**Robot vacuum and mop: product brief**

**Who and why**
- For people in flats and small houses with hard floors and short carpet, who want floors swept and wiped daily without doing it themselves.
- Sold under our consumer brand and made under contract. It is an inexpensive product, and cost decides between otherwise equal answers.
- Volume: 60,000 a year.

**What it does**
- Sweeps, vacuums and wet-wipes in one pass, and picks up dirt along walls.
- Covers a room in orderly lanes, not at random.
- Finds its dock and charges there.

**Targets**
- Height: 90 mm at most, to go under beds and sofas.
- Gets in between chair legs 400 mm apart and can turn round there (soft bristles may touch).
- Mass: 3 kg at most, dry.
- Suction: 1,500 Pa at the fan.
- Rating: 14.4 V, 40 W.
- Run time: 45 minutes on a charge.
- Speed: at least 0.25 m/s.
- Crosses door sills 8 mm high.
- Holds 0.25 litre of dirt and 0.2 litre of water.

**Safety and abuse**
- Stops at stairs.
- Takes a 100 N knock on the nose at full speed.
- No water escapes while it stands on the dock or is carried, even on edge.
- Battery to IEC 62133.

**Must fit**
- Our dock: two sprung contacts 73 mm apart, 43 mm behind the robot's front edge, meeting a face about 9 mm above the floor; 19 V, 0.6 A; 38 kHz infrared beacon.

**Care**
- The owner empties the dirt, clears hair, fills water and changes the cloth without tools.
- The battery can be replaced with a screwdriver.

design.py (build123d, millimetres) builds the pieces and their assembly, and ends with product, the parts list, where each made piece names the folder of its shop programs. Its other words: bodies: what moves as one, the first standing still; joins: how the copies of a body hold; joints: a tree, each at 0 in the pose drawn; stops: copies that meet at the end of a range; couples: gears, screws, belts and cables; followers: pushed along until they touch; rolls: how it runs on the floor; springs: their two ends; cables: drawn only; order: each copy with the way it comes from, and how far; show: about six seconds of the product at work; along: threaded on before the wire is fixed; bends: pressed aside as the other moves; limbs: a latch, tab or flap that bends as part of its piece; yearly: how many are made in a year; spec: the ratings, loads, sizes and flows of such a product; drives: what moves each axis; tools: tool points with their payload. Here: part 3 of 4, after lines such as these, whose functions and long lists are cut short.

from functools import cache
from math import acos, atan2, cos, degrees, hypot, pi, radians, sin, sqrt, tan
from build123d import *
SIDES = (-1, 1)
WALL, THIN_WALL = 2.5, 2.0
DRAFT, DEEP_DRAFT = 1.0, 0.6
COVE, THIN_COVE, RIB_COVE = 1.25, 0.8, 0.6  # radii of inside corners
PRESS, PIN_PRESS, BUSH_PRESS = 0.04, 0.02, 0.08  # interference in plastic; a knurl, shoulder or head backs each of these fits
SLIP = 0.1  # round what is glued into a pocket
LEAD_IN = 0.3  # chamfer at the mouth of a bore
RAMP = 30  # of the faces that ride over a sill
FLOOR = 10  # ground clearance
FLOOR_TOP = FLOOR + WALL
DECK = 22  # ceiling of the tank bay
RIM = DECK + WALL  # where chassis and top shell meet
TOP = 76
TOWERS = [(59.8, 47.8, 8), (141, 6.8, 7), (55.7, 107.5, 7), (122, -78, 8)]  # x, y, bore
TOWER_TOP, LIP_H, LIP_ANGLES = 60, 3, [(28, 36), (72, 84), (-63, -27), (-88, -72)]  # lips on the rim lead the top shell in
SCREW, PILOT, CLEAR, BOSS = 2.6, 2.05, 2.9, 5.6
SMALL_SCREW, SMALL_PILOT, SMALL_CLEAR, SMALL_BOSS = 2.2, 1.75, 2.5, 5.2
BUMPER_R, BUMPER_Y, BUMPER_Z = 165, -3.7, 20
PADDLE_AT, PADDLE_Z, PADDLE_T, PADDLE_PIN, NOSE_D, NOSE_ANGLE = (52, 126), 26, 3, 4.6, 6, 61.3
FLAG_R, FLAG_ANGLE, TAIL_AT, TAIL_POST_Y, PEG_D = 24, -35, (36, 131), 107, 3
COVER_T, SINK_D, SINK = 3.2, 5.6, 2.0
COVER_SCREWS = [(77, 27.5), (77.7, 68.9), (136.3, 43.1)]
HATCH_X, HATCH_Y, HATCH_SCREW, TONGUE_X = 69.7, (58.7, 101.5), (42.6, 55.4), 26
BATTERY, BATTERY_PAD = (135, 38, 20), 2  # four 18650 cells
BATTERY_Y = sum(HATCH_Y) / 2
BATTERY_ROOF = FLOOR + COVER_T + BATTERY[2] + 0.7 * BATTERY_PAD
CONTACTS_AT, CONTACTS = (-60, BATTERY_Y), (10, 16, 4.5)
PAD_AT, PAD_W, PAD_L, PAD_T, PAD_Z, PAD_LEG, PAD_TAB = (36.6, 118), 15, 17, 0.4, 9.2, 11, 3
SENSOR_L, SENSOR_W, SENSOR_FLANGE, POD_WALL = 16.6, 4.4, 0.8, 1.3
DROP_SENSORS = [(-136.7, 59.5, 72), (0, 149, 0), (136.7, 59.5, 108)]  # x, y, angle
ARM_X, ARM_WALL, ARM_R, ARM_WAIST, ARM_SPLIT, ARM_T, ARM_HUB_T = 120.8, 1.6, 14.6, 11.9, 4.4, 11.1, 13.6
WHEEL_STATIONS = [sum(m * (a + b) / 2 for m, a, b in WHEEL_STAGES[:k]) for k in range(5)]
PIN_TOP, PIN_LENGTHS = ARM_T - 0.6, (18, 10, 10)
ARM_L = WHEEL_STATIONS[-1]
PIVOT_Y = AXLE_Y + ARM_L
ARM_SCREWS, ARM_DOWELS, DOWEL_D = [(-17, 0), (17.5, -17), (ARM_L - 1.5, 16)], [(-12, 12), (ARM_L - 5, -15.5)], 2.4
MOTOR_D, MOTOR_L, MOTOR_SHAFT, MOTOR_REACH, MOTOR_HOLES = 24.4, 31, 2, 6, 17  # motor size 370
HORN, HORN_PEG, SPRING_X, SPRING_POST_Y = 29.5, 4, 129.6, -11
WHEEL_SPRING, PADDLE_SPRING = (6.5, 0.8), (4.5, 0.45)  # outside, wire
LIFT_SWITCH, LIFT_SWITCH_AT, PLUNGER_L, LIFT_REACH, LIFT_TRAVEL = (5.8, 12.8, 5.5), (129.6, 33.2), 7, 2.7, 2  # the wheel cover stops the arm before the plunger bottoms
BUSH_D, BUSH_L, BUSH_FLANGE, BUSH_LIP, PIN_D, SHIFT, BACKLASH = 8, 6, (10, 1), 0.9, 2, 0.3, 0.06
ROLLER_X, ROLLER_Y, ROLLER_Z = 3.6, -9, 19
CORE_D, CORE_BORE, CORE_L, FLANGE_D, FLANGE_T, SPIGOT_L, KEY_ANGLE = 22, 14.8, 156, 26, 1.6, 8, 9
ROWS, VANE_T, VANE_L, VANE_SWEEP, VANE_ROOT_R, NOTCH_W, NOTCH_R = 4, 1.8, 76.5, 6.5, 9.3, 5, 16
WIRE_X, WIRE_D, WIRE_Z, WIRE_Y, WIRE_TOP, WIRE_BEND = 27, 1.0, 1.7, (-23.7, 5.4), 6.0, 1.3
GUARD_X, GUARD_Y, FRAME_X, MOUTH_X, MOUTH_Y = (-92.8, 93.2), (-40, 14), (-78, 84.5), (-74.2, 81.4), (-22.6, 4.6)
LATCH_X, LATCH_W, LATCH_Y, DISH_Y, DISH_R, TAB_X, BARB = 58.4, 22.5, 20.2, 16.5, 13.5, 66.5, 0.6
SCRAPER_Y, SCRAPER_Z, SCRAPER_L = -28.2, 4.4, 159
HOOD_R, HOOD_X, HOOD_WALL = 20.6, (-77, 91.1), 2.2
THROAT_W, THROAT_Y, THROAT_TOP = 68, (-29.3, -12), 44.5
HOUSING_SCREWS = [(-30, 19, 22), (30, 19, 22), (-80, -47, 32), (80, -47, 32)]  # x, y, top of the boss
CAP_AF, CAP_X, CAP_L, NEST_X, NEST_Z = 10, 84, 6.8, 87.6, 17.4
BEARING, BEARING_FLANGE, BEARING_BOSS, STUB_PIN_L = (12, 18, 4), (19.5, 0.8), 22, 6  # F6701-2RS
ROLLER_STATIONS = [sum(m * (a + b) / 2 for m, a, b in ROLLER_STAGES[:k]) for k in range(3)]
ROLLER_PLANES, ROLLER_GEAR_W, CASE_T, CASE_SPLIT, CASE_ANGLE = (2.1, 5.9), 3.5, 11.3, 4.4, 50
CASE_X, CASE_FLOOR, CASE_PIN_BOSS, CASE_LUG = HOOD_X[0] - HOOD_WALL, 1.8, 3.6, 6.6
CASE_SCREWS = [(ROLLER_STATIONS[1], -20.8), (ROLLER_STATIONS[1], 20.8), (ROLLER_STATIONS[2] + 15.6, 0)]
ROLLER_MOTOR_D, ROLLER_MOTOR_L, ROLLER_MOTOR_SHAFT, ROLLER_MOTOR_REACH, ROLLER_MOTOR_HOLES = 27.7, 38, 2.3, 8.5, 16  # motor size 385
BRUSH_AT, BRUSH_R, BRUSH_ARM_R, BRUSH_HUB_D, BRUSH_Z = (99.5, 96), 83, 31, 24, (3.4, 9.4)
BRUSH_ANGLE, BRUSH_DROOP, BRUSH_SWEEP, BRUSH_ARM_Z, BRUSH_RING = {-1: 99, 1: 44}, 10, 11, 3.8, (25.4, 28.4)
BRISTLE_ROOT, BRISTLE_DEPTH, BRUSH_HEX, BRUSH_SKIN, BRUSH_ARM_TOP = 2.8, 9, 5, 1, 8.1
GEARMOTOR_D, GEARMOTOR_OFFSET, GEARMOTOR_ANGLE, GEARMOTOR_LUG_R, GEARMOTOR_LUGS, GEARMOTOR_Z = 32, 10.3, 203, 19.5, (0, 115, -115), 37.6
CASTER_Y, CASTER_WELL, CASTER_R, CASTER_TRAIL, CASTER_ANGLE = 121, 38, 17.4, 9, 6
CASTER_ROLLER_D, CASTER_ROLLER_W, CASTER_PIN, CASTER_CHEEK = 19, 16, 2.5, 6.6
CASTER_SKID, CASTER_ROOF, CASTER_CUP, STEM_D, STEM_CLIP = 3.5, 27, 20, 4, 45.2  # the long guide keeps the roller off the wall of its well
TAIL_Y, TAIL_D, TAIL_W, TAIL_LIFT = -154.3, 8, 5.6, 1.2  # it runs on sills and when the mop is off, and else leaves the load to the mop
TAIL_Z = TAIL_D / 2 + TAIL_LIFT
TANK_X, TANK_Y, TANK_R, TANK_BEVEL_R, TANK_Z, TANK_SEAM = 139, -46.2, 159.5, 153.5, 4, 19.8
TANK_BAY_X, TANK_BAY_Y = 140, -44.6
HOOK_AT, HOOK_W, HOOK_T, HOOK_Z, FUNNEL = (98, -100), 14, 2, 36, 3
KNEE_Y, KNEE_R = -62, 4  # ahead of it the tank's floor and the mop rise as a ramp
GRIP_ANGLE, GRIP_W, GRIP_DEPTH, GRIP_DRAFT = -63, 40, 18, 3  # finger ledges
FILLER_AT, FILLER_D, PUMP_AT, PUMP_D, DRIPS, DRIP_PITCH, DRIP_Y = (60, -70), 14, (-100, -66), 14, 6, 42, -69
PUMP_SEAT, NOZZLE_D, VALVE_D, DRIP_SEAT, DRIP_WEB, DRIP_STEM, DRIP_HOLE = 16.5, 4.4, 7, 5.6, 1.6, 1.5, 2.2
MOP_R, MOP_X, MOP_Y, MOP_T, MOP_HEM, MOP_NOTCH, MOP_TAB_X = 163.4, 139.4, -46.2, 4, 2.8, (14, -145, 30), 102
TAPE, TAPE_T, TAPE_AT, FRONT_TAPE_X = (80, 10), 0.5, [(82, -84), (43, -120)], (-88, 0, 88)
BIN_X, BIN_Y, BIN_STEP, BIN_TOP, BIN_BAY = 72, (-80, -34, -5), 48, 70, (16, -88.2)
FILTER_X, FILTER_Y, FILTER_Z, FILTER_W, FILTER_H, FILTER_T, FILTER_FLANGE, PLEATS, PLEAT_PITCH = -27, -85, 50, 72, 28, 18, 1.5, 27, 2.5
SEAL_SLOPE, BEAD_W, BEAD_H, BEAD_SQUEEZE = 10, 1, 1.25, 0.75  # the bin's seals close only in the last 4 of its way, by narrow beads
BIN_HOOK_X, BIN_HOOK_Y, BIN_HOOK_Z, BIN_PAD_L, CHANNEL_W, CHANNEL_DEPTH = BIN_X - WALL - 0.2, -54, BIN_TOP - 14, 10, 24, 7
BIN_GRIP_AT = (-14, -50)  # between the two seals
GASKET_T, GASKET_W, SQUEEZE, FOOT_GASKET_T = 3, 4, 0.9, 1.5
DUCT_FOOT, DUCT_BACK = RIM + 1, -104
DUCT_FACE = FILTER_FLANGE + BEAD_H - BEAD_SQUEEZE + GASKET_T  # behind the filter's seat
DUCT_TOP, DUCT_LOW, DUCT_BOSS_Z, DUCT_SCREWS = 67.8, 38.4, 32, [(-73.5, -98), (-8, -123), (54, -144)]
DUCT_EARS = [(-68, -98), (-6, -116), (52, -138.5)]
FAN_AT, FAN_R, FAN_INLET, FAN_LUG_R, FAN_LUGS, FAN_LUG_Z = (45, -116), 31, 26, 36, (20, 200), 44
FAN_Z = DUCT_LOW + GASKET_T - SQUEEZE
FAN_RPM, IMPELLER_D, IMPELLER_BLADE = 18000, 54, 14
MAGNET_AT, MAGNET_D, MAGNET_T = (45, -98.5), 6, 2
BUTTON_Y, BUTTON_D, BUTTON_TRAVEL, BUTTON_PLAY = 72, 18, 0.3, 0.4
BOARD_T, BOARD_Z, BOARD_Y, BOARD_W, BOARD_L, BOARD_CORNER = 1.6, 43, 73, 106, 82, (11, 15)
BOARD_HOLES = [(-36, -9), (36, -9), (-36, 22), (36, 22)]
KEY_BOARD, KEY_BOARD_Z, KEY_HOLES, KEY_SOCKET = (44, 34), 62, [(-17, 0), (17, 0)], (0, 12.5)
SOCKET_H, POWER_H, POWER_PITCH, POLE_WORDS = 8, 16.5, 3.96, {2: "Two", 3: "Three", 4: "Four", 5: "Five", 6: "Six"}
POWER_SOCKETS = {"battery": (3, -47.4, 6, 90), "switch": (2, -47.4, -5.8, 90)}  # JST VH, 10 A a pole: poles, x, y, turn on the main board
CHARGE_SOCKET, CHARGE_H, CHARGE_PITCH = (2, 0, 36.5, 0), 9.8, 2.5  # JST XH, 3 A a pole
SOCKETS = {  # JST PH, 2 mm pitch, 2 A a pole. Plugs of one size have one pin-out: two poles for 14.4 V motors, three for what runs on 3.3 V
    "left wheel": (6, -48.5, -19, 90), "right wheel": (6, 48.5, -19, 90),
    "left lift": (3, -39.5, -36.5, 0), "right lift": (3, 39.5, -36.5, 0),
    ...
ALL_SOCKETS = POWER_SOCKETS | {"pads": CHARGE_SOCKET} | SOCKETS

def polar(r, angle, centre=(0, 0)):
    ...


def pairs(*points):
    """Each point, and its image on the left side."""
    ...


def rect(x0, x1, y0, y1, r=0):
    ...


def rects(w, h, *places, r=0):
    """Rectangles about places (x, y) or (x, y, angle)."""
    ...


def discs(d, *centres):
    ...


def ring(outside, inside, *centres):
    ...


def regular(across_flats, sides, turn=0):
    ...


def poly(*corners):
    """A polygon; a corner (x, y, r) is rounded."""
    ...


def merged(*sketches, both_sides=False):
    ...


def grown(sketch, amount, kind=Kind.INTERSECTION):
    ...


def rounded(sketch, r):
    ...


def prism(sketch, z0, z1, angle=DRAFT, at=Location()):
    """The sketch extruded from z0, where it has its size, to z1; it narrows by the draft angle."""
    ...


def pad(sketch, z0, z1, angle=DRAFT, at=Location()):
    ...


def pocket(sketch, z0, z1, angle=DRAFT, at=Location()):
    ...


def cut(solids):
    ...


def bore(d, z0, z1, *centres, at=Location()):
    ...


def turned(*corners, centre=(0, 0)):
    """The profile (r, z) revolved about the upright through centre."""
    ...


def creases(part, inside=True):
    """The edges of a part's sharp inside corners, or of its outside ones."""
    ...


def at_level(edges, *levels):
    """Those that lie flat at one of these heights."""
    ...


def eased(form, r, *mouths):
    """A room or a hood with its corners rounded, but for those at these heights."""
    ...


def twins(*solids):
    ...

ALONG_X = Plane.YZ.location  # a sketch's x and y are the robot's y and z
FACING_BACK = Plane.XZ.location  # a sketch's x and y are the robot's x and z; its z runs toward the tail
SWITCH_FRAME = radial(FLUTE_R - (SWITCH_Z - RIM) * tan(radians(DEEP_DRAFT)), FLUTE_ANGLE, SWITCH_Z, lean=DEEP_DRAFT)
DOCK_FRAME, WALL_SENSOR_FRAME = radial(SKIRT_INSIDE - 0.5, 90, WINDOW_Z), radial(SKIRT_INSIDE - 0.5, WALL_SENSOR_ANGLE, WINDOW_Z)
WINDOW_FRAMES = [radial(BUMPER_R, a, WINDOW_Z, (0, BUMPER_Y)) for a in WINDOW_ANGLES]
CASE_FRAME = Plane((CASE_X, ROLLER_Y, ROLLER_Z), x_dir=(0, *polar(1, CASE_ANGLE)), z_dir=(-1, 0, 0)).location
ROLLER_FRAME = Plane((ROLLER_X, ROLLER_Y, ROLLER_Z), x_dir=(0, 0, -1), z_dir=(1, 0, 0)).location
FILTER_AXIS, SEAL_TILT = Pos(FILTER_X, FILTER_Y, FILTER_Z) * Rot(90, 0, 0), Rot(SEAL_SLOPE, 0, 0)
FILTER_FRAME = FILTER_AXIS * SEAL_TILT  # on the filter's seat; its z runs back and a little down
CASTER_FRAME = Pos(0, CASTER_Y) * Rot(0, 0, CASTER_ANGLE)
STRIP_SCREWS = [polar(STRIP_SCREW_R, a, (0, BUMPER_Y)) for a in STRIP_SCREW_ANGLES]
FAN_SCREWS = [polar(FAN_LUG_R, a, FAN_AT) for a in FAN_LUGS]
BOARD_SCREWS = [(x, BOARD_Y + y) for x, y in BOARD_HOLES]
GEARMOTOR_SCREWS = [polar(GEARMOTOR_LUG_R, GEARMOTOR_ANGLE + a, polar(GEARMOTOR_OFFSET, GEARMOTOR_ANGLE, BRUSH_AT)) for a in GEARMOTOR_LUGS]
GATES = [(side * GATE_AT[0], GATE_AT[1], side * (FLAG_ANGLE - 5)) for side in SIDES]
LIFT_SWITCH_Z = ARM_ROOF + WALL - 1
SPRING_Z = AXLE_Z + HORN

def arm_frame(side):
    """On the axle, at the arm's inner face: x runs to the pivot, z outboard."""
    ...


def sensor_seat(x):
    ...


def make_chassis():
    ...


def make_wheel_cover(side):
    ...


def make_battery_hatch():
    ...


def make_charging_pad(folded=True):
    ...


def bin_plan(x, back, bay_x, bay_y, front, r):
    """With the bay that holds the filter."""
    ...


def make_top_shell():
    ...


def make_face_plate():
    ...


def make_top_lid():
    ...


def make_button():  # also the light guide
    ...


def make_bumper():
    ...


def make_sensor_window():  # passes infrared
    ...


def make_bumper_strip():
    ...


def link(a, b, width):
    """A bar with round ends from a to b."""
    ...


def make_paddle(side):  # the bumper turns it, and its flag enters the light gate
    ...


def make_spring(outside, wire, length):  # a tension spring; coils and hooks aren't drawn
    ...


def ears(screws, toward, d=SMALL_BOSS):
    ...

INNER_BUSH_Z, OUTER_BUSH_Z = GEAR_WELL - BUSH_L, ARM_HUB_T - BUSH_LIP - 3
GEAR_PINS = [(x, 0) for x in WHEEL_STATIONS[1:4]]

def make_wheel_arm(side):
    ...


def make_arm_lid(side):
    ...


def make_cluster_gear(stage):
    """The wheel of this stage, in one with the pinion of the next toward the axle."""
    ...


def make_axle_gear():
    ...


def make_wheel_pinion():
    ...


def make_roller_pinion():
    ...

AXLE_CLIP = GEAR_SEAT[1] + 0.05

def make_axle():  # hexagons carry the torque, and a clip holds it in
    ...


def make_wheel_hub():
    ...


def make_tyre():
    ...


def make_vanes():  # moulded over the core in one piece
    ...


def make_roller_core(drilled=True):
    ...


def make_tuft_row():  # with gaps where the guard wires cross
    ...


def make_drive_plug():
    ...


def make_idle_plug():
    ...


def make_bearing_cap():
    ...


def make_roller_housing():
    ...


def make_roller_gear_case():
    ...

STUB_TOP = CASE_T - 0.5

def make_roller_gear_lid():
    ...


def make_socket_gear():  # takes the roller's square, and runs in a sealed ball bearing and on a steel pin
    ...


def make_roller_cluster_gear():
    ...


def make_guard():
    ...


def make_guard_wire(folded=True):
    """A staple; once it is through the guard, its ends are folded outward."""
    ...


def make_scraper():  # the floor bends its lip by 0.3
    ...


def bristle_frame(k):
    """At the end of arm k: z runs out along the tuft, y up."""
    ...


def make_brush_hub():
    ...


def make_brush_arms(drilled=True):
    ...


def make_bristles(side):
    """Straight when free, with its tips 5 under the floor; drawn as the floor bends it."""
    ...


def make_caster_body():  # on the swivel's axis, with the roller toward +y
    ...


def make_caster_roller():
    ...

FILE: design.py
def stem_profile(grooved=True):
    r, z = STEM_D / 2, CASTER_CUP
    groove = [(r, STEM_CLIP), (1.6, STEM_CLIP), (1.6, STEM_CLIP + 0.65), (r, STEM_CLIP + 0.65)]  # DIN 6799 3.2
    return [(0, z - 1.3), (3.4, z - 1.3), (3.4, z), (r, z), *groove * grooved, (r, STEM_CLIP + 2), (r - 0.4, STEM_CLIP + 2.5), (0, STEM_CLIP + 2.5)]


@cache
def make_caster_stem():
    with BuildPart() as p:
        add(turned(*stem_profile()))
    return p.part


@cache
def make_tail_roller():
    r, h, hole = TAIL_D / 2, TAIL_W / 2, PIN_D / 2 + 0.1
    with BuildPart() as p:
        add(turned((hole, LEAD_IN - h), (hole + LEAD_IN, -h), (r - 0.06, -h, 0.5), (r, 0), (r - 0.06, h, 0.5), (hole + LEAD_IN, h), (hole, h - LEAD_IN)))
    return p.part


# ---------------------------------------------------------------- tank and mop

KNEE = Axis((0, KNEE_Y, TANK_Z + KNEE_R), (1, 0, 0))
RAMP_FRAME = Pos(KNEE.position) * Rot(RAMP, 0, 0) * Pos(0, 0, -KNEE_R)  # on the tank's ramp, at its foot; y runs up the slope
DRIPS_AT = [((k - (DRIPS - 1) / 2) * DRIP_PITCH, DRIP_Y) for k in range(DRIPS)]
TAPE_PLACES = [RAMP_FRAME * Pos(x, TAPE[1] / 2 + 0.2) for x in FRONT_TAPE_X] + [Pos(x, y, TANK_Z) for x, y in pairs(*TAPE_AT)]


def tank_form(inset):
    z, knee = TANK_Z + inset, KNEE_Y + (KNEE_R - inset) * tan(radians(RAMP / 2))
    body = turned((0, z), (TANK_BEVEL_R - inset / 2, z), (TANK_R - 0.2 - inset, TANK_Z + 6 + inset / 2), (TANK_R - inset, TANK_SEAM), (0, TANK_SEAM))
    flank = poly((-175, z), (knee, z, KNEE_R - inset), polar(40, RAMP, (knee, z)), (-175, 40))
    return body & prism(rect(-TANK_X + inset, TANK_X - inset, -175, TANK_Y - inset, 6 - inset), TANK_SEAM, 0) & prism(flank, -175, 175, 0, ALONG_X)


def tank_grips(more=0.0):
    """Bays in the tank's flank; fingers pull on their floors."""
    bay = rect(TANK_R - GRIP_DEPTH - more, 1.5 * TANK_R, -GRIP_W / 2 - more, GRIP_W / 2 + more, 4 + more)
    return merged(bay.rotate(Axis.Z, GRIP_ANGLE), both_sides=True)


def tank_outline(inset=0.0):
    return (discs(2 * (TANK_R - inset)) & rect(-TANK_X + inset, TANK_X - inset, -175, TANK_Y - inset, max(6 - inset, 1))) - tank_grips(inset)


@cache
def make_tank():
    notch, roof, web = rect(-26, 26, -175, MOP_NOTCH[1] + 2, 3), TAIL_Z + TAIL_D / 2 + 0.6, DRIP_SEAT + DRIP_WEB
    tapes = rects(TAPE[0] + 1.6, TAPE[1] + 1.6, *[tuple(at.position)[:2] for at in TAPE_PLACES])
    with BuildPart() as p:
        add(tank_form(0))
        cut(tank_form(WALL) - prism(grown(notch, WALL), TANK_Z, roof + WALL, 5) - prism(tank_grips(WALL), TANK_SEAM, TANK_Z, -DEEP_DRAFT))
        pocket(notch, TANK_Z, roof, 5)
        pocket(tank_grips(), TANK_SEAM, TANK_Z + WALL, GRIP_DRAFT)
        fillet(creases(p.part), COVE)
        pad(rects(3.7, 11, *pairs((TAIL_W / 2 + 2.3, TAIL_Y + 2.6)), r=1.2), roof + 0.5, TAIL_Z - 2.4)
        bore(PIN_D - PIN_PRESS, -8, 8, (TAIL_Y, TAIL_Z), at=ALONG_X)
        pad(merged(rects(1.5, 56, *pairs((32, -104))), rects(1.5, 36, *pairs((82, -88)))), TANK_Z + 1, TANK_SEAM, DEEP_DRAFT)  # baffles
        fillet(at_level(creases(p.part), TANK_Z + WALL), RIB_COVE)
        cut(prism(tapes, 0, TANK_SEAM - 4, 0) - tank_form(2 * TAPE_T))
        # Seats of the drip valves
        pad(discs(VALVE_D + 5.2, *DRIPS_AT), TANK_Z + 1, web)
        pocket(discs(VALVE_D + 2, *DRIPS_AT), TANK_Z, DRIP_SEAT)
        bore(DRIP_STEM - SLIP, DRIP_SEAT, web, *DRIPS_AT)
        bore(1, DRIP_SEAT, web, *[(x + DRIP_HOLE, y) for x, y in DRIPS_AT])
    return p.part


@cache
def make_tank_lid():  # its hooks are detents that let go at a pull
    top, x = DECK - 0.2, HOOK_AT[0] + HOOK_T / 2 - 0.8
    hook = poly((x - HOOK_T, top), (x - HOOK_T + 0.3, HOOK_Z + 4), (x - 0.4, HOOK_Z + 4), (x + BARB + 0.3, HOOK_Z + 1.2), (x + BARB + 0.3, HOOK_Z + 0.8), (x, HOOK_Z - 0.2), (x, top))
    hook = prism(hook.moved(Pos(0.8, 0)), -HOOK_AT[1] - HOOK_W, -HOOK_AT[1] + HOOK_W, 0, FACING_BACK) & prism(rects(20, HOOK_W, HOOK_AT), top, HOOK_Z + 5)
    dish = lambda more: merged(discs(FILLER_D + 8 + more, FILLER_AT), link(FILLER_AT, polar(22, -90, FILLER_AT), 12 + more))
    with BuildPart() as p:
        pad(tank_outline(), TANK_SEAM, top, 0)
        pad(grown(tank_outline(WALL + 1.5), 1.35, Kind.ARC) - tank_outline(WALL + 1.5), TANK_SEAM, TANK_SEAM - 2, 0)
        add(twins(hook))
        pad(dish(4), TANK_SEAM, TANK_SEAM - 2, 0)
        pocket(dish(0), TANK_SEAM, top, 0)
        bore(FILLER_D, TANK_SEAM - 2, top, FILLER_AT)
        bore(VALVE_D + 4.4, top - 0.8, top, PUMP_AT)
        bore(VALVE_D, TANK_SEAM, top, PUMP_AT)
    return p.part


@cache
def make_filler_plug():
    r = FILLER_D / 2
    with BuildPart() as p:
        add(turned((r - 1.6, 1.6), (r + 3.5, 1.6), (r + 3.5, 0), (r + 0.3, 0), (r + 0.3, -3), (r - 0.6, -4.5), (0, -4.5), (0, -3), (r - 1.7, -3)))
        pad(rect(-4, 4, -r - 11, -r - 1, 2), 1.6, 0.6, 0)  # to pull it by
    return p.part


def mop_outline(inset=0.0):
    half, floor, mouth = MOP_NOTCH
    r = MOP_R - inset
    notch = poly((-mouth - 8 - inset, -168), (-half - inset / 2, floor + inset, 12 + inset), (half + inset / 2, floor + inset, 12 + inset), (mouth + 8 + inset, -168))
    with BuildSketch() as s:
        add((discs(2 * r) & rect(-MOP_X + inset, MOP_X - inset, -175, MOP_Y - inset, 8 - inset)) - notch)
        for x, y, radius in pairs((MOP_X, -85, 30), (mouth, -160, 18)):
            fillet(s.vertices().sort_by_distance((x, y, 0))[0], radius - inset)
    return s.sketch


KNEE_ALLOWANCE = (KNEE_R + MOP_T / 2) * radians(RAMP)


def wrapped(flat):
    """The cloth as it lies on the tank: level up to the knee, and then up the ramp."""
    rear = flat & prism(rect(-175, 175, -175, KNEE_Y), -1, TANK_SEAM, 0)
    front = flat & prism(rect(-175, 175, KNEE_Y + KNEE_ALLOWANCE, 0), -1, TANK_SEAM, 0)
    knees = [Solid.revolve(face, RAMP, KNEE) for face in rear.faces().group_by(Axis.Y)[-1]]
    return [rear, *knees, front.moved(Pos(0, -KNEE_ALLOWANCE)).rotate(KNEE, RAMP)]


def mop_blank():
    return prism(mop_outline(MOP_HEM), TANK_Z - MOP_T, TANK_Z, 0)


@cache
def make_mop_pad():
    with BuildPart() as p:
        add(wrapped(mop_blank()))
    return p.part


def hem(out, down):
    """A point of the mop's front edge, seen from the side."""
    return tuple((RAMP_FRAME * Pos(0, MOP_Y - KNEE_Y - KNEE_ALLOWANCE + out, -down)).position)[1:]


def tab_tuck():
    """The end of a tab, sewn into the binding's fold."""
    return prism(poly(hem(0.3, 0.8), hem(0.3 - MOP_HEM, 0.8), hem(0.3 - MOP_HEM, 1.5), hem(0.3, 1.5)), -4.5, 4.5, 0, ALONG_X)


@cache
def make_mop_binding():
    with BuildPart() as flat:
        pad(mop_outline(), TANK_Z - MOP_T, TANK_Z, 0)
        fillet(flat.edges().group_by(Axis.Z)[0], 1.2)
        pocket(mop_outline(MOP_HEM), TANK_Z - MOP_T, TANK_Z, 0)
    with BuildPart() as p:
        add(wrapped(flat.part))
        cut([Pos(side * MOP_TAB_X, 0) * tab_tuck() for side in SIDES])
    return p.part


@cache
def make_mop_tab():  # ribbed tape, to peel the mop off by
    (y, z), end, t = hem(0, MOP_T - 1.2), TANK_BAY_Y + 1, 0.7
    with BuildPart() as p:
        pad(poly(hem(0, 0.2), (y, z), (end, z), (end, z + t), (y + 0.4, z + t), hem(t, 0.2)), -4.5, 4.5, 0, ALONG_X)
        add(tab_tuck())
        pad(merged(*[rect(1.5 * k - 4.25, 1.5 * k - 3.25, y + 0.6, end) for k in range(6)]), z, z - 0.3, 0)
    return p.part


# ---------------------------------------------------------------- bin, filter and duct

def throat_outline(more=0.0):
    m = more - 0.3
    return rect(ROLLER_X - THROAT_W / 2 - m, ROLLER_X + THROAT_W / 2 + m, THROAT_Y[0] - m, THROAT_Y[1] + m, 5 + m)


def bin_outline(inset=0.0):
    return bin_plan(BIN_X - inset, BIN_Y[0] + inset, BIN_BAY[0] - inset, BIN_BAY[1] + inset, BIN_Y[2] - inset, max(5 - inset, 1))


def bin_channels(more=0.0):
    """Down both sides, outside the dirt: the lid's hooks hang in them, where a finger presses them."""
    return rects(2 * (CHANNEL_DEPTH + more), CHANNEL_W + 2 * more, *pairs((BIN_X, BIN_HOOK_Y)), r=1 + more)


def filter_outline(more=0.0):
    return rects(FILTER_W + 2 * more, FILTER_H + 2 * more, r=max(2 + more, 0.6))


def behind_seal(depth):
    """All that lies behind the sloping face of the filter's seat, from this depth on."""
    return prism(rect(-60, 60, -40, 40), depth, depth + 40, 0, FILTER_FRAME)


def bin_room(inset):
    tub = prism(bin_outline(inset), BIN_TOP, RIM + inset, DEEP_DRAFT) - prism(rect(-90, 90, BIN_Y[1] - inset, 10), RIM, BIN_STEP + inset, DEEP_DRAFT)
    return tub - behind_seal(-inset) - prism(bin_channels(inset), BIN_TOP, RIM, -DEEP_DRAFT)


@cache
def make_bin():
    bridges = rects(WALL, CHANNEL_W + 1, *pairs((BIN_X - WALL / 2, BIN_HOOK_Y)))
    with BuildPart() as p:
        add(bin_room(0))
        cut(bin_room(WALL))
        fillet(creases(p.part), COVE)
        pad(bridges, BIN_TOP, BIN_HOOK_Z, DEEP_DRAFT)  # the hooks catch under them
        pad(throat_outline(0.9 + BEAD_W) - throat_outline(0.9), BIN_STEP, BIN_STEP - BEAD_H, 0)
        pocket(throat_outline(), BIN_STEP, BIN_STEP + WALL, 0)
        pocket(filter_outline(), -6, 6, 0, FILTER_AXIS)
    return p.part


@cache
def make_bin_lid():
    x, z, (grip_x, grip_y) = BIN_HOOK_X, BIN_HOOK_Z, BIN_GRIP_AT
    hook = poly((x - 1.7, BIN_TOP), (x - 1.5, z - BIN_PAD_L), (x - 0.4, z - BIN_PAD_L), (x + BARB + 0.35, z - 3), (x + BARB + 0.35, z - 0.1), (x, z - 0.1), (x, BIN_TOP))
    inside = lambda inset: bin_outline(inset) - bin_channels(inset)
    with BuildPart() as p:
        pad(bin_outline(), BIN_TOP, BIN_TOP + THIN_WALL, 0)
        pad(rects(33.6, 31.6, BIN_GRIP_AT, r=6.8), BIN_TOP, BIN_TOP - 8, 3)
        fillet(creases(p.part), THIN_COVE)
        pad(inside(WALL + 0.2) - inside(WALL + 1.6) - rects(FILTER_W + 2, 12, (FILTER_X, BIN_BAY[1])), BIN_TOP, BIN_TOP - 3, 0)
        add(twins(prism(hook, 0, 100, 0, FACING_BACK) & prism(rects(20, HOOK_W, (x, BIN_HOOK_Y)), BIN_TOP, z - BIN_PAD_L)))
        cut(eased(prism(rects(30, 12, *[(grip_x, grip_y + 8 * way) for way in SIDES], r=5), BIN_TOP + THIN_WALL, BIN_TOP - 6.2, 3), THIN_COVE, BIN_TOP + THIN_WALL))  # for thumb and finger
    return p.part


FLAP_Y, FLAP_Z, FLAP_T = (THROAT_Y[0] - 2, THROAT_Y[1] + 3), BIN_STEP + WALL, 0.5


@cache
def make_inlet_flap():
    with BuildPart() as p:
        pad(rect(ROLLER_X - THROAT_W / 2 - 2, ROLLER_X + THROAT_W / 2 + 2, *FLAP_Y, 2), FLAP_Z, FLAP_Z + FLAP_T, 0)
    return p.part


FOAM = {  # die-cut outlines and thicknesses
    "throat_gasket": lambda: (throat_outline(3.4) - throat_outline(0.2), GASKET_T),
    "duct_gasket": lambda: (filter_outline(GASKET_W - 1) - filter_outline(-1), GASKET_T),
    "fan_gasket": lambda: (ring(FAN_INLET + 14, FAN_INLET), GASKET_T),
    "foot_gasket": lambda: (merged(*duct_outlines(-0.8)) - merged(*duct_outlines(2.8)), FOOT_GASKET_T),
    "prefilter": lambda: (filter_outline(-1.1), GASKET_T),
    "battery_pad": lambda: (rects(100, 30, r=2), BATTERY_PAD),
}


@cache
def make_foam(name):
    outline, thickness = FOAM[name]()
    with BuildPart() as p:
        pad(outline, 0, thickness, 0)
    return p.part


def duct_outlines(inset, level=DUCT_FOOT):
    """The box behind the filter at this level, and the channel to the fan."""
    x0, x1 = FILTER_X - FILTER_W / 2 - 5 + inset, FILTER_X + FILTER_W / 2 + 5 - inset
    front = FILTER_Y - DUCT_FACE / cos(radians(SEAL_SLOPE)) + (FILTER_Z - level) * tan(radians(SEAL_SLOPE)) - inset
    channel = merged(discs(46 - 2 * inset, FAN_AT), poly((x0 + 14, -100), (x0 + 14, -108 + inset), (FAN_AT[0] - 16, FAN_AT[1] - 10 + inset), (FAN_AT[0], FAN_AT[1] + 22 - inset), (x1 - 6, -90 - inset)))
    return rect(x0, x1, DUCT_BACK + inset, front, 3.6 - inset), rounded(channel, 3.6 - inset)


def duct_form(inset):
    box, channel = duct_outlines(inset, RIM)
    box, channel = prism(box, DUCT_FOOT, DUCT_TOP - inset, DEEP_DRAFT) & behind_seal(DUCT_FACE + inset), prism(channel, DUCT_FOOT, DUCT_LOW - inset)
    return eased(box, inset / 2, DUCT_FOOT)[0] + eased(channel, inset / 2, DUCT_FOOT) if inset else box + channel


@cache
def make_fan_duct():
    with BuildPart() as p:
        add(duct_form(0))
        fillet(creases(p.part), THIN_WALL / 2)
        pad(merged(*ears(DUCT_SCREWS, DUCT_EARS, 7.4)), DUCT_BOSS_Z, DUCT_BOSS_Z + THIN_WALL, 0)
        cut(duct_form(THIN_WALL))
        cut(Solid.extrude(filter_outline(-1).face().moved(FILTER_FRAME * Pos(0, 0, DUCT_FACE)), (0, -THIN_WALL - 1, 0)))
        bore(FAN_INLET, DUCT_LOW - 3, DUCT_LOW, FAN_AT)
        bore(CLEAR, DUCT_BOSS_Z, DUCT_LOW, *DUCT_SCREWS)
    return p.part


# ---------------------------------------------------------------- boards

def main_board_corners():
    x, y, (cx, cy) = BOARD_W / 2, BOARD_L / 2, BOARD_CORNER
    return [(-x, -y), (x, -y), (x, y - cy), (x - cx, y), (cx - x, y), (-x, y - cy)]


@cache
def make_main_board():
    with BuildPart() as p:
        pad(poly(*main_board_corners()), 0, BOARD_T, 0)
        bore(CLEAR, 0, BOARD_T, *BOARD_HOLES)
        for poles, x, y, _ in POWER_SOCKETS.values():
            bore(1.7, 0, BOARD_T, *[(x - 0.55, y + POWER_PITCH * (k - (poles - 1) / 2)) for k in range(poles)])  # JST VH
    return p.part


@cache
def make_key_board():
    with BuildPart() as p:
        pad(rects(*KEY_BOARD), 0, BOARD_T, 0)
        bore(CLEAR, 0, BOARD_T, *KEY_HOLES)
    return p.part


# ---------------------------------------------------------------- bought parts

@cache
def make_screw(d, length, head, high, point=0.0, slotted=False):
    r = d / 2
    tip = [(r, point - length), (0.2 * r, -length)] if point else [(r, 0.3 - length), (r - 0.3, -length)]
    with BuildPart() as p:
        add(turned((0, high), (0.33 * head, high), (head / 2, 0.55 * high), (head / 2, 0), (r, 0), *tip, (0, -length)))
        pocket(rects(head + 1, 0.9) if slotted else merged(rects(0.55 * head, 0.13 * head), rects(0.13 * head, 0.55 * head)), high, 0.45 * high, 0)
    return p.part


def tapping(d, length):
    return make_screw(d, length, 1.9 * d, 0.83 * d, 0.8 * d)


@cache
def make_pin(d, length):  # a knurl, where it has one, isn't drawn
    with BuildPart() as p:
        add(turned((0, 0), (0.4 * d, 0), (d / 2, 0.1 * d), (d / 2, length - 0.1 * d), (0.4 * d, length), (0, length)))
    return p.part


@cache
def make_bush(inside, outside, length, flange=None):
    r0, r1 = inside / 2, outside / 2
    foot = [(flange[0] / 2, 0), (flange[0] / 2, flange[1]), (r1, flange[1])] if flange else [(r1 - 0.3, 0), (r1, 0.3)]
    with BuildPart() as p:
        add(turned((r0, 0.3), (r0 + 0.3, 0), *foot, (r1, length - 0.3), (r1 - 0.3, length), (r0, length)))
    return p.part


@cache
def make_bearing(inner):
    """The inner ring, or the flanged outer ring with balls and seals."""
    (r0, r1, w), (flange, t) = (BEARING[0] / 2, BEARING[1] / 2, BEARING[2]), BEARING_FLANGE
    gap = r0 + 0.85
    outer = [(gap + 0.03, 0.15), (r1 - 1, 0.15), (r1 - 1, 0), (r1 - 0.2, 0), (r1, 0.2), (r1, w - t), (flange / 2, w - t), (flange / 2, w), (r1 - 1, w), (r1 - 1, w - 0.15), (gap + 0.03, w - 0.15)]
    with BuildPart() as p:
        add(turned((r0, 0), (gap, 0), (gap, w), (r0, w)) if inner else turned(*outer))
    return p.part


@cache
def make_ring(outside, inside, length):
    with BuildPart() as p:
        pad(ring(outside, inside) if inside else discs(outside), 0, length, 0)
    return p.part


@cache
def make_clip():
    with BuildPart() as p:
        pad(ring(7, 3.2) - poly((0, 1.2), (5, 2.2), (5, -2.2), (0, -1.2)), 0, 0.6, 0)
    return p.part


@cache
def make_block(w, length, h, r=0.0):
    with BuildPart() as p:
        pad(rects(w, length, r=r), 0, h, 0)
    return p.part


@cache
def make_motor(d, length, boss, shaft, thread, holes, encoder):
    """Can of a brushed motor, with its front face on z = 0."""
    with BuildPart() as p:
        add(turned((0, 1.5), (boss / 2, 1.5), (boss / 2, 0), (d / 2, 0, 0.8), (d / 2, -length), (0, -length)))
        if encoder:
            pad(discs(d - 2), -length, -length - 1.6, 0)
            pad(rects(10, 3.6, (0, 8.6)), -length - 1.6, -length - 5, 0)
        else:
            pad(rects(0.5, 2.8, *pairs((d / 2 - 3, 0))), -length, -length - 3.5, 0)
        bore(shaft + 0.06, -length - 2, 2)
        bore(d - 4, -length + 2, -5)
        bore(thread, -4, 0, *[(0, way * holes / 2) for way in SIDES])
    return p.part


@cache
def make_rotor(d, length, shaft, reach, encoder):
    with BuildPart() as p:
        pad(discs(shaft), reach, -length - (5 if encoder else 1), 0)
        pad(discs(d - 8), -5.2, -length + 2.2, 0)
        if encoder:
            pad(discs(12), -length - 2.6, -length - 4.8, 0)
    return p.part


@cache
def make_gearmotor():
    """On its output axis; the motor stands toward +x."""
    centre = (GEARMOTOR_OFFSET, 0)
    lugs = [polar(GEARMOTOR_LUG_R, a, centre) for a in GEARMOTOR_LUGS]
    with BuildPart() as p:
        pad(discs(GEARMOTOR_D, centre), GEARMOTOR_Z + 2, 20)
        pad(merged(*ears(lugs, [centre] * 3, 6)), GEARMOTOR_Z, GEARMOTOR_Z + 2, 0)
        pad(discs(GEARMOTOR_D - 0.6, centre), GEARMOTOR_Z + 2, GEARMOTOR_Z + 19, 0)
        pad(discs(8, centre), GEARMOTOR_Z + 19, GEARMOTOR_Z + 20.5, 0)
        pad(rects(2.5, 0.5, *[(centre[0], way * 10) for way in SIDES]), GEARMOTOR_Z + 19, GEARMOTOR_Z + 22, 0)
        pad(discs(9.6), 20, FLOOR + 0.6, 0)
        bore(6.1, FLOOR, 24)
        bore(13, 22, 26, (1.5, 0))
        bore(CLEAR, GEARMOTOR_Z, GEARMOTOR_Z + 2, *lugs)
    return p.part


@cache
def make_gearmotor_shaft():
    z = BRUSH_Z[1]
    with BuildPart() as p:
        pad(discs(6), z + 0.1, 25.8, 0)
        pad(discs(9), 22.1, 25.8, 0)
        pad(regular(BRUSH_HEX, 6), z + 0.1, z - 3, 0)
        bore(3, z - 3, z + 4)
    return p.part


@cache
def make_fan():
    scroll = lambda m: merged(discs(2 * (FAN_R - m)), rect(-FAN_R + m, -9 - m, -35 - 2 * m, 0))
    with BuildPart() as p:
        pad(scroll(0), 0, 19, 0)
        pad(discs(30), 19, 28, 3)
        pad(rects(12, 6, (0, 16)), 19, 24, 0)
        pad(merged(*ears([polar(FAN_LUG_R, a) for a in FAN_LUGS], [polar(FAN_R - 2, a) for a in FAN_LUGS], 7)), FAN_LUG_Z - FAN_Z, FAN_LUG_Z - FAN_Z + 2, 0)
        pocket(scroll(1.5), 1.5, 17.5, 0)
        bore(FAN_INLET, 0, 2)
        bore(3.06, 17, 26)
        bore(22, 20, 26.5)
        bore(CLEAR, 0, 10, *[polar(FAN_LUG_R, a) for a in FAN_LUGS])
    return p.part


@cache
def make_impeller():
    with BuildPart() as p:
        pad(discs(IMPELLER_D), 15.6, 17.2, 0)
        pad(ring(IMPELLER_D, FAN_INLET), 3, 4, 0)
        pad(rects(IMPELLER_BLADE, 1, *[(*polar(IMPELLER_D / 2 - 6, a), a + 40) for a in range(0, 360, 40)]), 4, 15.6, 0)
        pad(discs(3), 10, 26, 0)
        pad(discs(20), 20.2, 26, 0)
    return p.part


@cache
def make_ir_sensor():
    """It looks along -z; its flange lies on z = 0."""
    with BuildPart() as p:
        pad(rects(SENSOR_L - SLIP, SENSOR_W - SLIP), 0, -2, 0)
        pad(rects(SENSOR_L + 2 * SENSOR_FLANGE, SENSOR_W), 0, 6.4, 0)
        pocket(rects(6, 3, *pairs((4, 0)), r=1), -2, -0.6, 0)
    return p.part


@cache
def make_dock_receiver():
    with BuildPart() as p:
        pad(rects(14, 12, r=1), 0, -5, 0)
        add(turned((0, 0), (4 - SLIP / 2, 0), (4 - SLIP / 2, 4.4, 1.4), (0, 4.4)))
    return p.part


@cache
def make_light_gate():
    with BuildPart() as p:
        pad(rects(13 - SLIP, 6.4 - SLIP), 0, 11, 0)
        pocket(rects(5, 7), 4, 11, 0)
    return p.part


@cache
def make_lift_switch():  # it lies on its side, with the plunger toward +y
    w, length, h = LIFT_SWITCH
    with BuildPart() as p:
        pad(rects(w - SLIP, length - SLIP), 0, h, 0)
        bore(2.26, -length / 2, 0.5 - length / 2 + PLUNGER_L - LIFT_REACH + LIFT_TRAVEL, (0, h / 2), at=FACING_BACK)
        pad(rects(0.9, 2.5, *pairs((1, -length / 2 - 1.1))), 4.1, 4.5, 0)
    return p.part


@cache
def make_power_switch():  # for a cut-out of 13.4 x 8.8; its snap-in wings aren't drawn
    with BuildPart() as p:
        pad(rects(13.4 + PRESS, 8.8), 0, -12, 0)
        pad(rects(15, 10.5, r=0.6), 0.5, 2, 0)
        pad(rects(13.4, 8.8), 0, 0.5, 0)
        pad(rects(0.6, 3.6, *pairs((3, 0))), -12, -17, 0)
    return p.part


@cache
def make_switch_cap():
    with BuildPart() as p:
        pad(rects(20, 14, r=2), 0, 5.4, 8)
        pocket(rects(15, 10.5, r=0.6), 0.5, 4.6, 0)
        pocket(rects(13.4 + PRESS, 8.8), 0, 0.5, 0)
    return p.part


@cache
def make_rocker():
    with BuildPart() as p:
        pad(poly((-5.5, 2), (5.5, 2), (5.5, 4.2), (0, 3), (-5.5, 2.8)), -3.5, 3.5, 0, FACING_BACK)
    return p.part


@cache
def make_key():
    with BuildPart() as p:
        pad(rects(6, 6), 0, 3.5, 0)
        bore(3.6, 2 - BUTTON_TRAVEL, 3.5)
    return p.part


@cache
def make_socket(poles):
    """A JST PH header with its keyed plug in."""
    with BuildPart() as p:
        pad(rects(2 * poles + 1.9, 4.5), 0, 6, 0)
        pad(rects(2 * poles + 1.8, 3.6), 6, SOCKET_H, 0)
    return p.part


@cache
def make_power_socket(poles):
    """A JST VH header with its latched plug in."""
    with BuildPart() as p:
        pad(rects(POWER_PITCH * poles, 8.5), 0, 3.2, 0)
        pad(rects(POWER_PITCH * poles - 0.1, 6.4), 3.2, POWER_H, 0)
    return p.part


@cache
def make_charge_socket():
    """A JST XH header with its keyed plug in."""
    with BuildPart() as p:
        pad(rects(CHARGE_PITCH + 4.9, 5.75), 0, 7, 0)
        pad(rects(CHARGE_PITCH + 4.8, 4.1), 7, CHARGE_H, 0)
    return p.part


@cache
def make_battery():
    with BuildPart() as p:
        pad(rect(-BATTERY[1] / 2, BATTERY[1] / 2, 0, BATTERY[2], 8), -BATTERY[0] / 2, BATTERY[0] / 2, 0, ALONG_X)
    return p.part


@cache
def make_battery_contacts():
    """Its flange lies under z = 0; three sprung blades bear on the pack, and are drawn as it holds them."""
    w, length, h = CONTACTS
    with BuildPart() as p:
        pad(rects(w, length), 0, h, 0)
        pad(rects(w + 3, length + 3), 0, -0.8, 0)
        pad(rects(7, 2.4, *[(0, 4 * k) for k in (-1, 0, 1)]), -0.8, FLOOR + COVER_T + BATTERY[2] - BATTERY_ROOF, 0)
    return p.part


@cache
def make_pump():
    with BuildPart() as p:
        add(turned((0, 0), (PUMP_D / 2, 0), (PUMP_D / 2, 16), (6, 16), (6, 34), (0, 34)))
        pad(rects(0.5, 2, *pairs((4, 0))), 34, 37, 0)
        bore(2.4, 0, 12)
        bore(1.6, 0, 10, (11, 0), at=FACING_BACK * Rot(0, 0, 90))
    return p.part


@cache
def make_air_valve():
    """It seals round the deck's nozzle, however deep that stands in it."""
    r, bore_r = VALVE_D / 2, NOZZLE_D / 2 - 0.3
    with BuildPart() as p:
        add(turned((bore_r, 0.9), (r + 2, 0.9), (r + 2, 0), (r + 0.1, 0), (r + 0.1, -1.25), (r + 0.5, -1.3), (r - 0.3, -3), (1.2, -8), (0.4, -8), (bore_r, -3)))
    return p.part


@cache
def make_drip_valve():
    """Its umbrella lies on z = 0 and covers the hole; the bulb of its stem keeps it pulled tight."""
    r, stem = VALVE_D / 2, DRIP_STEM / 2
    with BuildPart() as p:
        add(turned((0, -1.3), (1.2, -1.2), (r, -0.3), (r, 0.1), (r - 0.5, 0.1), (1.2, -0.5), (stem, -0.5), (stem, DRIP_WEB), (stem + 0.35, DRIP_WEB), (stem + 0.35, DRIP_WEB + 0.5), (0.4, DRIP_WEB + 2), (0, DRIP_WEB + 2)))
    return p.part


@cache
def make_filter():  # it goes in level; its flange slopes with the seat
    back = FILTER_FLANGE - FILTER_T
    with BuildPart() as p:
        pad(filter_outline(PRESS / 2), back, 5, 0)
        pocket(filter_outline(5), 0, 10, 0, SEAL_TILT)
        pad(filter_outline(GASKET_W - 0.6), 0, FILTER_FLANGE, 0, SEAL_TILT)
        pad(filter_outline(0.5 + BEAD_W) - filter_outline(0.5), FILTER_FLANGE, FILTER_FLANGE + BEAD_H, 0, SEAL_TILT)
        pocket(filter_outline(-1.5), back, back + GASKET_T, 0)
        pocket(rects(PLEAT_PITCH - 0.7, FILTER_H - 3, *[((k - PLEATS // 2) * PLEAT_PITCH, 0) for k in range(PLEATS)]), back, 5, 0)  # between the pleats
    return p.part


# ---------------------------------------------------------------- places

UP, DOWN, AHEAD, BACK = [0, 0, 1], [0, 0, -1], [0, 1, 0], [0, -1, 0]
FLIP = Rot(180, 0, 0)
BOARD_TOP = BOARD_Z + BOARD_T
KEY_Z = KEY_BOARD_Z + BOARD_T
WHEEL_SPRING_Y = (SPRING_POST_Y + BOSS / 2 + 0.1, PIVOT_Y - HORN_PEG / 2 - 0.2)
PADDLE_SPRING_Y = (TAIL_POST_Y + 0.3, TAIL_AT[1] - PEG_D / 2)
PADDLE_SPRING_Z = PADDLE_Z + PADDLE_T + 2.6
WHEEL_SPRING_L, PADDLE_SPRING_L = WHEEL_SPRING_Y[1] - WHEEL_SPRING_Y[0], PADDLE_SPRING_Y[1] - PADDLE_SPRING_Y[0]
KEY_PLUG = Pos(KEY_SOCKET[0], BUTTON_Y + KEY_SOCKET[1] - 3, KEY_Z + 2.25) * Rot(-90, 0, 0)
CLUSTERS = {3: "First gear", 2: "Second gear", 1: "Third gear"}
IDLE_END = ROLLER_FRAME * Pos(0, 0, CORE_L / 2)
CAP_FRAME = ROLLER_FRAME * Pos(0, 0, CAP_X - ROLLER_X)
CASTER_AXLE = CASTER_FRAME * Pos(0, CASTER_TRAIL, CASTER_ROLLER_D / 2) * Rot(0, 90, 0)
TAIL_AXLE = Pos(0, TAIL_Y, TAIL_Z) * Rot(0, 90, 0)
PLUNGER_TIPS = pairs((LIFT_SWITCH_AT[0], LIFT_SWITCH_AT[1] + LIFT_SWITCH[1] / 2 + LIFT_REACH, LIFT_SWITCH_Z + LIFT_SWITCH[2] / 2))

# Where the 2.6 x 8 screws bear, by what they hold
SCREW_SEATS = {
    "covers": [Pos(x, y, FLOOR + SINK) * FLIP for x, y in pairs(*COVER_SCREWS)],
    "hatch": [Pos(x, y, FLOOR + SINK) * FLIP for x, y in pairs(HATCH_SCREW)],
    "top": [Pos(x, y, TOWER_TOP - WALL) * FLIP for x, y, _ in pairs(*TOWERS)],
    "housing": [Pos(x, y, z + HOOD_WALL) for x, y, z in HOUSING_SCREWS],
    "gearmotors": [Pos(x, y, GEARMOTOR_Z + 2) for x, y in pairs(*GEARMOTOR_SCREWS)],
    "duct": [Pos(x, y, DUCT_BOSS_Z + THIN_WALL) for x, y in DUCT_SCREWS],
    "fan": [Pos(x, y, FAN_LUG_Z + 2) for x, y in FAN_SCREWS],
    "board": [Pos(x, y, BOARD_TOP) for x, y in BOARD_SCREWS],
    "keys": [Pos(x, BUTTON_Y + y, KEY_BOARD_Z) * FLIP for x, y in KEY_HOLES],
    "springs": [Pos(x, y, SPRING_Z + 1) for x, y in pairs((SPRING_X, SPRING_POST_Y))],
}


def brush_frame(side):
    return Pos(side * BRUSH_AT[0], BRUSH_AT[1]) * Rot(0, 0, BRUSH_ANGLE[side])


def motor_frame(side):
    return arm_frame(side) * Pos(ARM_L, 0) * Rot(0, 0, 90 - 90 * side)


def socket_place(name):
    _, x, y, turn = ALL_SOCKETS[name]
    return Pos(x, BOARD_Y + y, BOARD_TOP) * Rot(0, 0, turn)


def spot(place):
    return [round(v, 3) for v in place.position]


def way_of(place):
    return [round(v, 5) for v in place.z_axis.direction]


if __name__ == "__main__":
    arms, brushes = [arm_frame(s) for s in SIDES], [brush_frame(s) for s in SIDES]
    roller_motor = CASE_FRAME * Pos(ROLLER_STATIONS[2], 0)
    sockets = lambda n: [socket_place(name) * make_socket(n) for name in SOCKETS if SOCKETS[name][0] == n]
    assembly = Compound(children=[
        Location() * make_chassis(),  # Chassis-1
        Location() * make_wheel_cover(-1),  # Left wheel cover-1
        Location() * make_wheel_cover(1),  # Right wheel cover-1
        Location() * make_battery_hatch(),  # Battery hatch-1
        Pos(0, BATTERY_Y, FLOOR + COVER_T) * make_battery(),  # Battery-1
        Pos(*CONTACTS_AT, BATTERY_ROOF) * make_battery_contacts(),  # Battery contacts-1
        Pos(6, BATTERY_Y, BATTERY_ROOF - BATTERY_PAD) * make_foam("battery_pad"),  # Battery pad-1
        *[Pos(*c) * make_charging_pad() for c in pairs(PAD_AT)],  # Charging pad
        *[Pos(x, y, sensor_seat(x)) * Rot(0, 0, a) * make_ir_sensor() for x, y, a in DROP_SENSORS],  # Drop sensor
        Location() * make_top_shell(),  # Top shell-1
        Location() * make_face_plate(),  # Face plate-1
        Location() * make_top_lid(),  # Top lid-1
        *[Pos(*c, z) * make_ring(MAGNET_D, 0, MAGNET_T) for z in (TOP - MAGNET_T, TOP - 2 * MAGNET_T - 0.3) for c in pairs(MAGNET_AT)],  # Magnet
        Pos(0, BUTTON_Y) * make_button(),  # Button-1
        Pos(0, BUTTON_Y, KEY_BOARD_Z) * make_key_board(),  # Key board-1
        Pos(0, BUTTON_Y, KEY_Z) * make_key(),  # Start key-1
        Pos(0, BUTTON_Y, KEY_Z + 2) * make_pin(3.5, 3),  # Start key plunger-1
        SWITCH_FRAME * make_power_switch(),  # Power switch-1
        SWITCH_FRAME * make_rocker(),  # Power switch rocker-1
        SWITCH_FRAME * make_switch_cap(),  # Switch cap-1
        DOCK_FRAME * make_dock_receiver(),  # Dock receiver-1
        WALL_SENSOR_FRAME * FLIP * make_ir_sensor(),  # Wall sensor-1
        Location() * make_bumper(),  # Bumper-1
        Location() * make_bumper_strip(),  # Bumper strip-1
        *[f * make_sensor_window() for f in WINDOW_FRAMES],  # Sensor window
        Location() * make_paddle(-1),  # Left paddle-1
        Location() * make_paddle(1),  # Right paddle-1
        *[Pos(s * TAIL_AT[0], PADDLE_SPRING_Y[0], PADDLE_SPRING_Z) * Rot(-90, 0, 0) * make_spring(*PADDLE_SPRING, PADDLE_SPRING_L) for s in SIDES],  # Paddle spring
        *[Pos(x, y, FLOOR_TOP) * Rot(0, 0, a) * make_light_gate() for x, y, a in GATES],  # Light gate
        arms[0] * make_wheel_arm(-1),  # Left wheel arm-1
        arms[1] * make_wheel_arm(1),  # Right wheel arm-1
        arms[0] * make_arm_lid(-1),  # Left arm lid-1
        arms[1] * make_arm_lid(1),  # Right arm lid-1
        *[motor_frame(s) * make_motor(MOTOR_D, MOTOR_L, 6.4, MOTOR_SHAFT, 3, MOTOR_HOLES, True) for s in SIDES],  # Wheel motor
        *[motor_frame(s) * make_rotor(MOTOR_D, MOTOR_L, MOTOR_SHAFT, MOTOR_REACH, True) for s in SIDES],  # Wheel motor rotor
        *[f * Pos(ARM_L, 0) * make_wheel_pinion() for f in arms],  # Wheel pinion
        *[f * Pos(WHEEL_STATIONS[3], 0) * make_cluster_gear(3) for f in arms],  # First gear
        *[f * Pos(WHEEL_STATIONS[2], 0) * make_cluster_gear(2) for f in arms],  # Second gear
        *[f * Pos(WHEEL_STATIONS[1], 0) * make_cluster_gear(1) for f in arms],  # Third gear
        *[f * make_axle_gear() for f in arms],  # Axle gear
        *[f * make_axle() for f in arms],  # Axle
        *[f * make_wheel_hub() for f in arms],  # Wheel hub
        *[f * make_tyre() for f in arms],  # Tyre
        *[f * Pos(0, 0, AXLE_CLIP) * make_clip() for f in arms],  # Axle clip
        *[f * Pos(0, 0, INNER_BUSH_Z) * make_bush(5, BUSH_D, BUSH_L, BUSH_FLANGE) for f in arms],  # Inner bush
        *[f * Pos(0, 0, OUTER_BUSH_Z) * make_bush(4, BUSH_D, 3) for f in arms],  # Outer bush
        *[f * Pos(*GEAR_PINS[0], PIN_TOP - PIN_LENGTHS[0]) * make_pin(PIN_D, PIN_LENGTHS[0]) for f in arms],  # Long gear pin
        *[f * Pos(*c, PIN_TOP - PIN_LENGTHS[1]) * make_pin(PIN_D, PIN_LENGTHS[1]) for f in arms for c in GEAR_PINS[1:]],  # Gear pin
        *[Pos(s * SPRING_X, WHEEL_SPRING_Y[0], SPRING_Z) * Rot(-90, 0, 0) * make_spring(*WHEEL_SPRING, WHEEL_SPRING_L) for s in SIDES],  # Wheel spring
        *[Pos(*c, LIFT_SWITCH_Z) * make_lift_switch() for c in pairs(LIFT_SWITCH_AT)],  # Lift switch
        *[Pos(*c) * FACING_BACK * make_pin(2.2, PLUNGER_L) for c in PLUNGER_TIPS],  # Lift switch plunger
        Location() * make_roller_housing(),  # Roller housing-1
        CASE_FRAME * make_roller_gear_case(),  # Roller gear case-1
        CASE_FRAME * make_roller_gear_lid(),  # Roller gear lid-1
        roller_motor * make_motor(ROLLER_MOTOR_D, ROLLER_MOTOR_L, 10, ROLLER_MOTOR_SHAFT, 2.5, ROLLER_MOTOR_HOLES, False),  # Roller motor-1
        roller_motor * make_rotor(ROLLER_MOTOR_D, ROLLER_MOTOR_L, ROLLER_MOTOR_SHAFT, ROLLER_MOTOR_REACH, False),  # Roller motor rotor-1
        roller_motor * make_roller_pinion(),  # Roller pinion-1
        CASE_FRAME * Pos(ROLLER_STATIONS[1], 0) * make_roller_cluster_gear(),  # Roller cluster gear-1
        CASE_FRAME * Pos(ROLLER_STATIONS[1], 0, 0.5) * make_pin(PIN_D, PIN_LENGTHS[1]),  # Gear pin-5
        CASE_FRAME * make_socket_gear(),  # Socket gear-1
        CASE_FRAME * Pos(0, 0, CASE_FLOOR - BEARING[2]) * make_bearing(False),  # Socket bearing-1
        CASE_FRAME * Pos(0, 0, CASE_FLOOR - BEARING[2]) * make_bearing(True),  # Socket bearing inner ring-1
        CASE_FRAME * Pos(0, 0, STUB_TOP - STUB_PIN_L) * make_pin(PIN_D, STUB_PIN_L),  # Stub pin-1
        ROLLER_FRAME * make_roller_core(),  # Roller core-1
        ROLLER_FRAME * make_vanes(),  # Vanes-1
        *[ROLLER_FRAME * Rot(0, 0, k * 360 / ROWS) * make_tuft_row() for k in range(ROWS)],  # Tuft row
        ROLLER_FRAME * Pos(0, 0, -CORE_L / 2) * FLIP * make_drive_plug(),  # Drive plug-1
        IDLE_END * make_idle_plug(),  # Idle plug-1
        IDLE_END * Pos(0, 0, -6.6) * make_pin(3, 14),  # Roller pin-1
        CAP_FRAME * make_bearing_cap(),  # Bearing cap-1
        CAP_FRAME * make_bush(3.04, 6, 4),  # Cap bush-1
        Location() * make_guard(),  # Guard-1
        *[Pos(ROLLER_X + s * WIRE_X, 0) * make_guard_wire() for s in SIDES],  # Guard wire
        Pos(sum(FRAME_X) / 2, SCRAPER_Y, SCRAPER_Z) * make_scraper(),  # Scraper-1
        *[Pos(s * BRUSH_AT[0], BRUSH_AT[1]) * Rot(0, 0, 90 + s * (GEARMOTOR_ANGLE - 90)) * make_gearmotor() for s in SIDES],  # Brush gear motor
        *[f * make_gearmotor_shaft() for f in brushes],  # Brush shaft
        *[f * make_brush_hub() for f in brushes],  # Brush hub
        *[f * make_brush_arms() for f in brushes],  # Brush arms
        *[brushes[0] * bristle_frame(k) * make_bristles(-1) for k in range(3)],  # Left bristles
        *[brushes[1] * bristle_frame(k) * make_bristles(1) for k in range(3)],  # Right bristles
        *[f * Pos(0, 0, BRUSH_Z[0] + 1.9) * FLIP * make_screw(3, 6, 5.6, 1.8, slotted=True) for f in brushes],  # Brush screw
        CASTER_FRAME * make_caster_body(),  # Caster body-1
        CASTER_FRAME * make_caster_stem(),  # Caster stem-1
        CASTER_FRAME * Pos(0, 0, STEM_CLIP) * make_clip(),  # Caster clip-1
        CASTER_AXLE * make_caster_roller(),  # Caster roller-1
        CASTER_AXLE * Pos(0, 0, -12) * make_pin(CASTER_PIN, 24),  # Caster pin-1
        Location() * make_tank(),  # Tank-1
        Location() * make_tank_lid(),  # Tank lid-1
        Pos(*FILLER_AT, TANK_SEAM) * make_filler_plug(),  # Filler plug-1
        Pos(*PUMP_AT, DECK - 1) * make_air_valve(),  # Air valve-1
        *[Pos(*c, DRIP_SEAT) * make_drip_valve() for c in DRIPS_AT],  # Drip valve
        Pos(*PUMP_AT, RIM) * make_pump(),  # Air pump-1
        Pos(*PUMP_AT, RIM) * make_ring(PUMP_D + 3, PUMP_D - 0.4, 8),  # Pump sleeve-1
        TAIL_AXLE * make_tail_roller(),  # Tail roller-1
        TAIL_AXLE * Pos(0, 0, -7) * make_pin(PIN_D, 14),  # Tail pin-1
        Location() * make_mop_pad(),  # Mop pad-1
        Location() * make_mop_binding(),  # Mop binding-1
        *[Pos(s * MOP_TAB_X, 0) * make_mop_tab() for s in SIDES],  # Mop tab
        *[at * Pos(0, 0, TAPE_T) * make_block(*TAPE, TAPE_T) for at in TAPE_PLACES],  # Hook tape
        *[at * make_block(*TAPE, TAPE_T) for at in TAPE_PLACES],  # Loop tape
        Location() * make_bin(),  # Bin-1
        Location() * make_bin_lid(),  # Bin lid-1
        Location() * make_inlet_flap(),  # Inlet flap-1
        FILTER_AXIS * make_filter(),  # Filter-1
        FILTER_AXIS * Pos(0, 0, FILTER_FLANGE - FILTER_T) * make_foam("prefilter"),  # Prefilter-1
        Pos(0, 0, THROAT_TOP) * make_foam("throat_gasket"),  # Throat gasket-1
        FILTER_FRAME * Pos(0, 0, DUCT_FACE - GASKET_T) * make_foam("duct_gasket"),  # Duct gasket-1
        Pos(*FAN_AT, DUCT_LOW) * make_foam("fan_gasket"),  # Fan gasket-1
        Pos(0, 0, RIM) * make_foam("foot_gasket"),  # Foot gasket-1
        Location() * make_fan_duct(),  # Fan duct-1
        Pos(*FAN_AT, FAN_Z) * make_fan(),  # Fan-1
        Pos(*FAN_AT, FAN_Z) * make_impeller(),  # Fan impeller-1
        Pos(0, BOARD_Y, BOARD_Z) * make_main_board(),  # Main board-1
        *sockets(2),  # Two pole plug
        *sockets(3),  # Three pole plug
        *sockets(4),  # Four pole plug
        KEY_PLUG * make_socket(4),  # Four pole plug-2
        *sockets(5),  # Five pole plug
        *sockets(6),  # Six pole plug
        socket_place("battery") * make_power_socket(3),  # Battery plug-1
        socket_place("switch") * make_power_socket(2),  # Switch plug-1
        socket_place("pads") * make_charge_socket(),  # Charge plug-1
        *[seat * tapping(SCREW, 8) for seats in SCREW_SEATS.values() for seat in seats],  # Screw
        *[Pos(*c, BUMPER_Z - 1.8) * FLIP * tapping(SMALL_SCREW, 8) for c in STRIP_SCREWS],  # Strip screw
        *[arm_frame(s) * Pos(x, s * y, ARM_SPLIT + ARM_WALL) * tapping(SMALL_SCREW, 6) for s in SIDES for x, y in ARM_SCREWS],  # Lid screw
        CASE_FRAME * Pos(*CASE_SCREWS[2], CASE_SPLIT + ARM_WALL) * tapping(SMALL_SCREW, 6),  # Lid screw-7
        *[CASE_FRAME * Pos(*c, CASE_SPLIT + ARM_WALL) * tapping(SMALL_SCREW, 12) for c in CASE_SCREWS[:2]],  # Case screw
        *[Pos(*c, PADDLE_Z + PADDLE_T + 0.3) * make_ring(6, 2.7, 0.5) for c in pairs(PADDLE_AT)],  # Paddle washer
        *[Pos(*c, PADDLE_Z + PADDLE_T + 0.8) * tapping(SMALL_SCREW, 8) for c in pairs(PADDLE_AT)],  # Paddle screw
        *[f * Pos(ARM_L, s * MOTOR_HOLES / 2, ARM_WALL) * make_screw(3, 5, 5.6, 2.4) for f in arms for s in SIDES],  # Wheel motor screw
        *[roller_motor * Pos(0, s * ROLLER_MOTOR_HOLES / 2, CASE_FLOOR) * make_screw(2.5, 5, 5, 2.1) for s in SIDES],  # Roller motor screw
    ])


# ---------------------------------------------------------------- the product

def copies(name, *numbers):
    return [f"{name}-{n}" for n in numbers or (1,)]
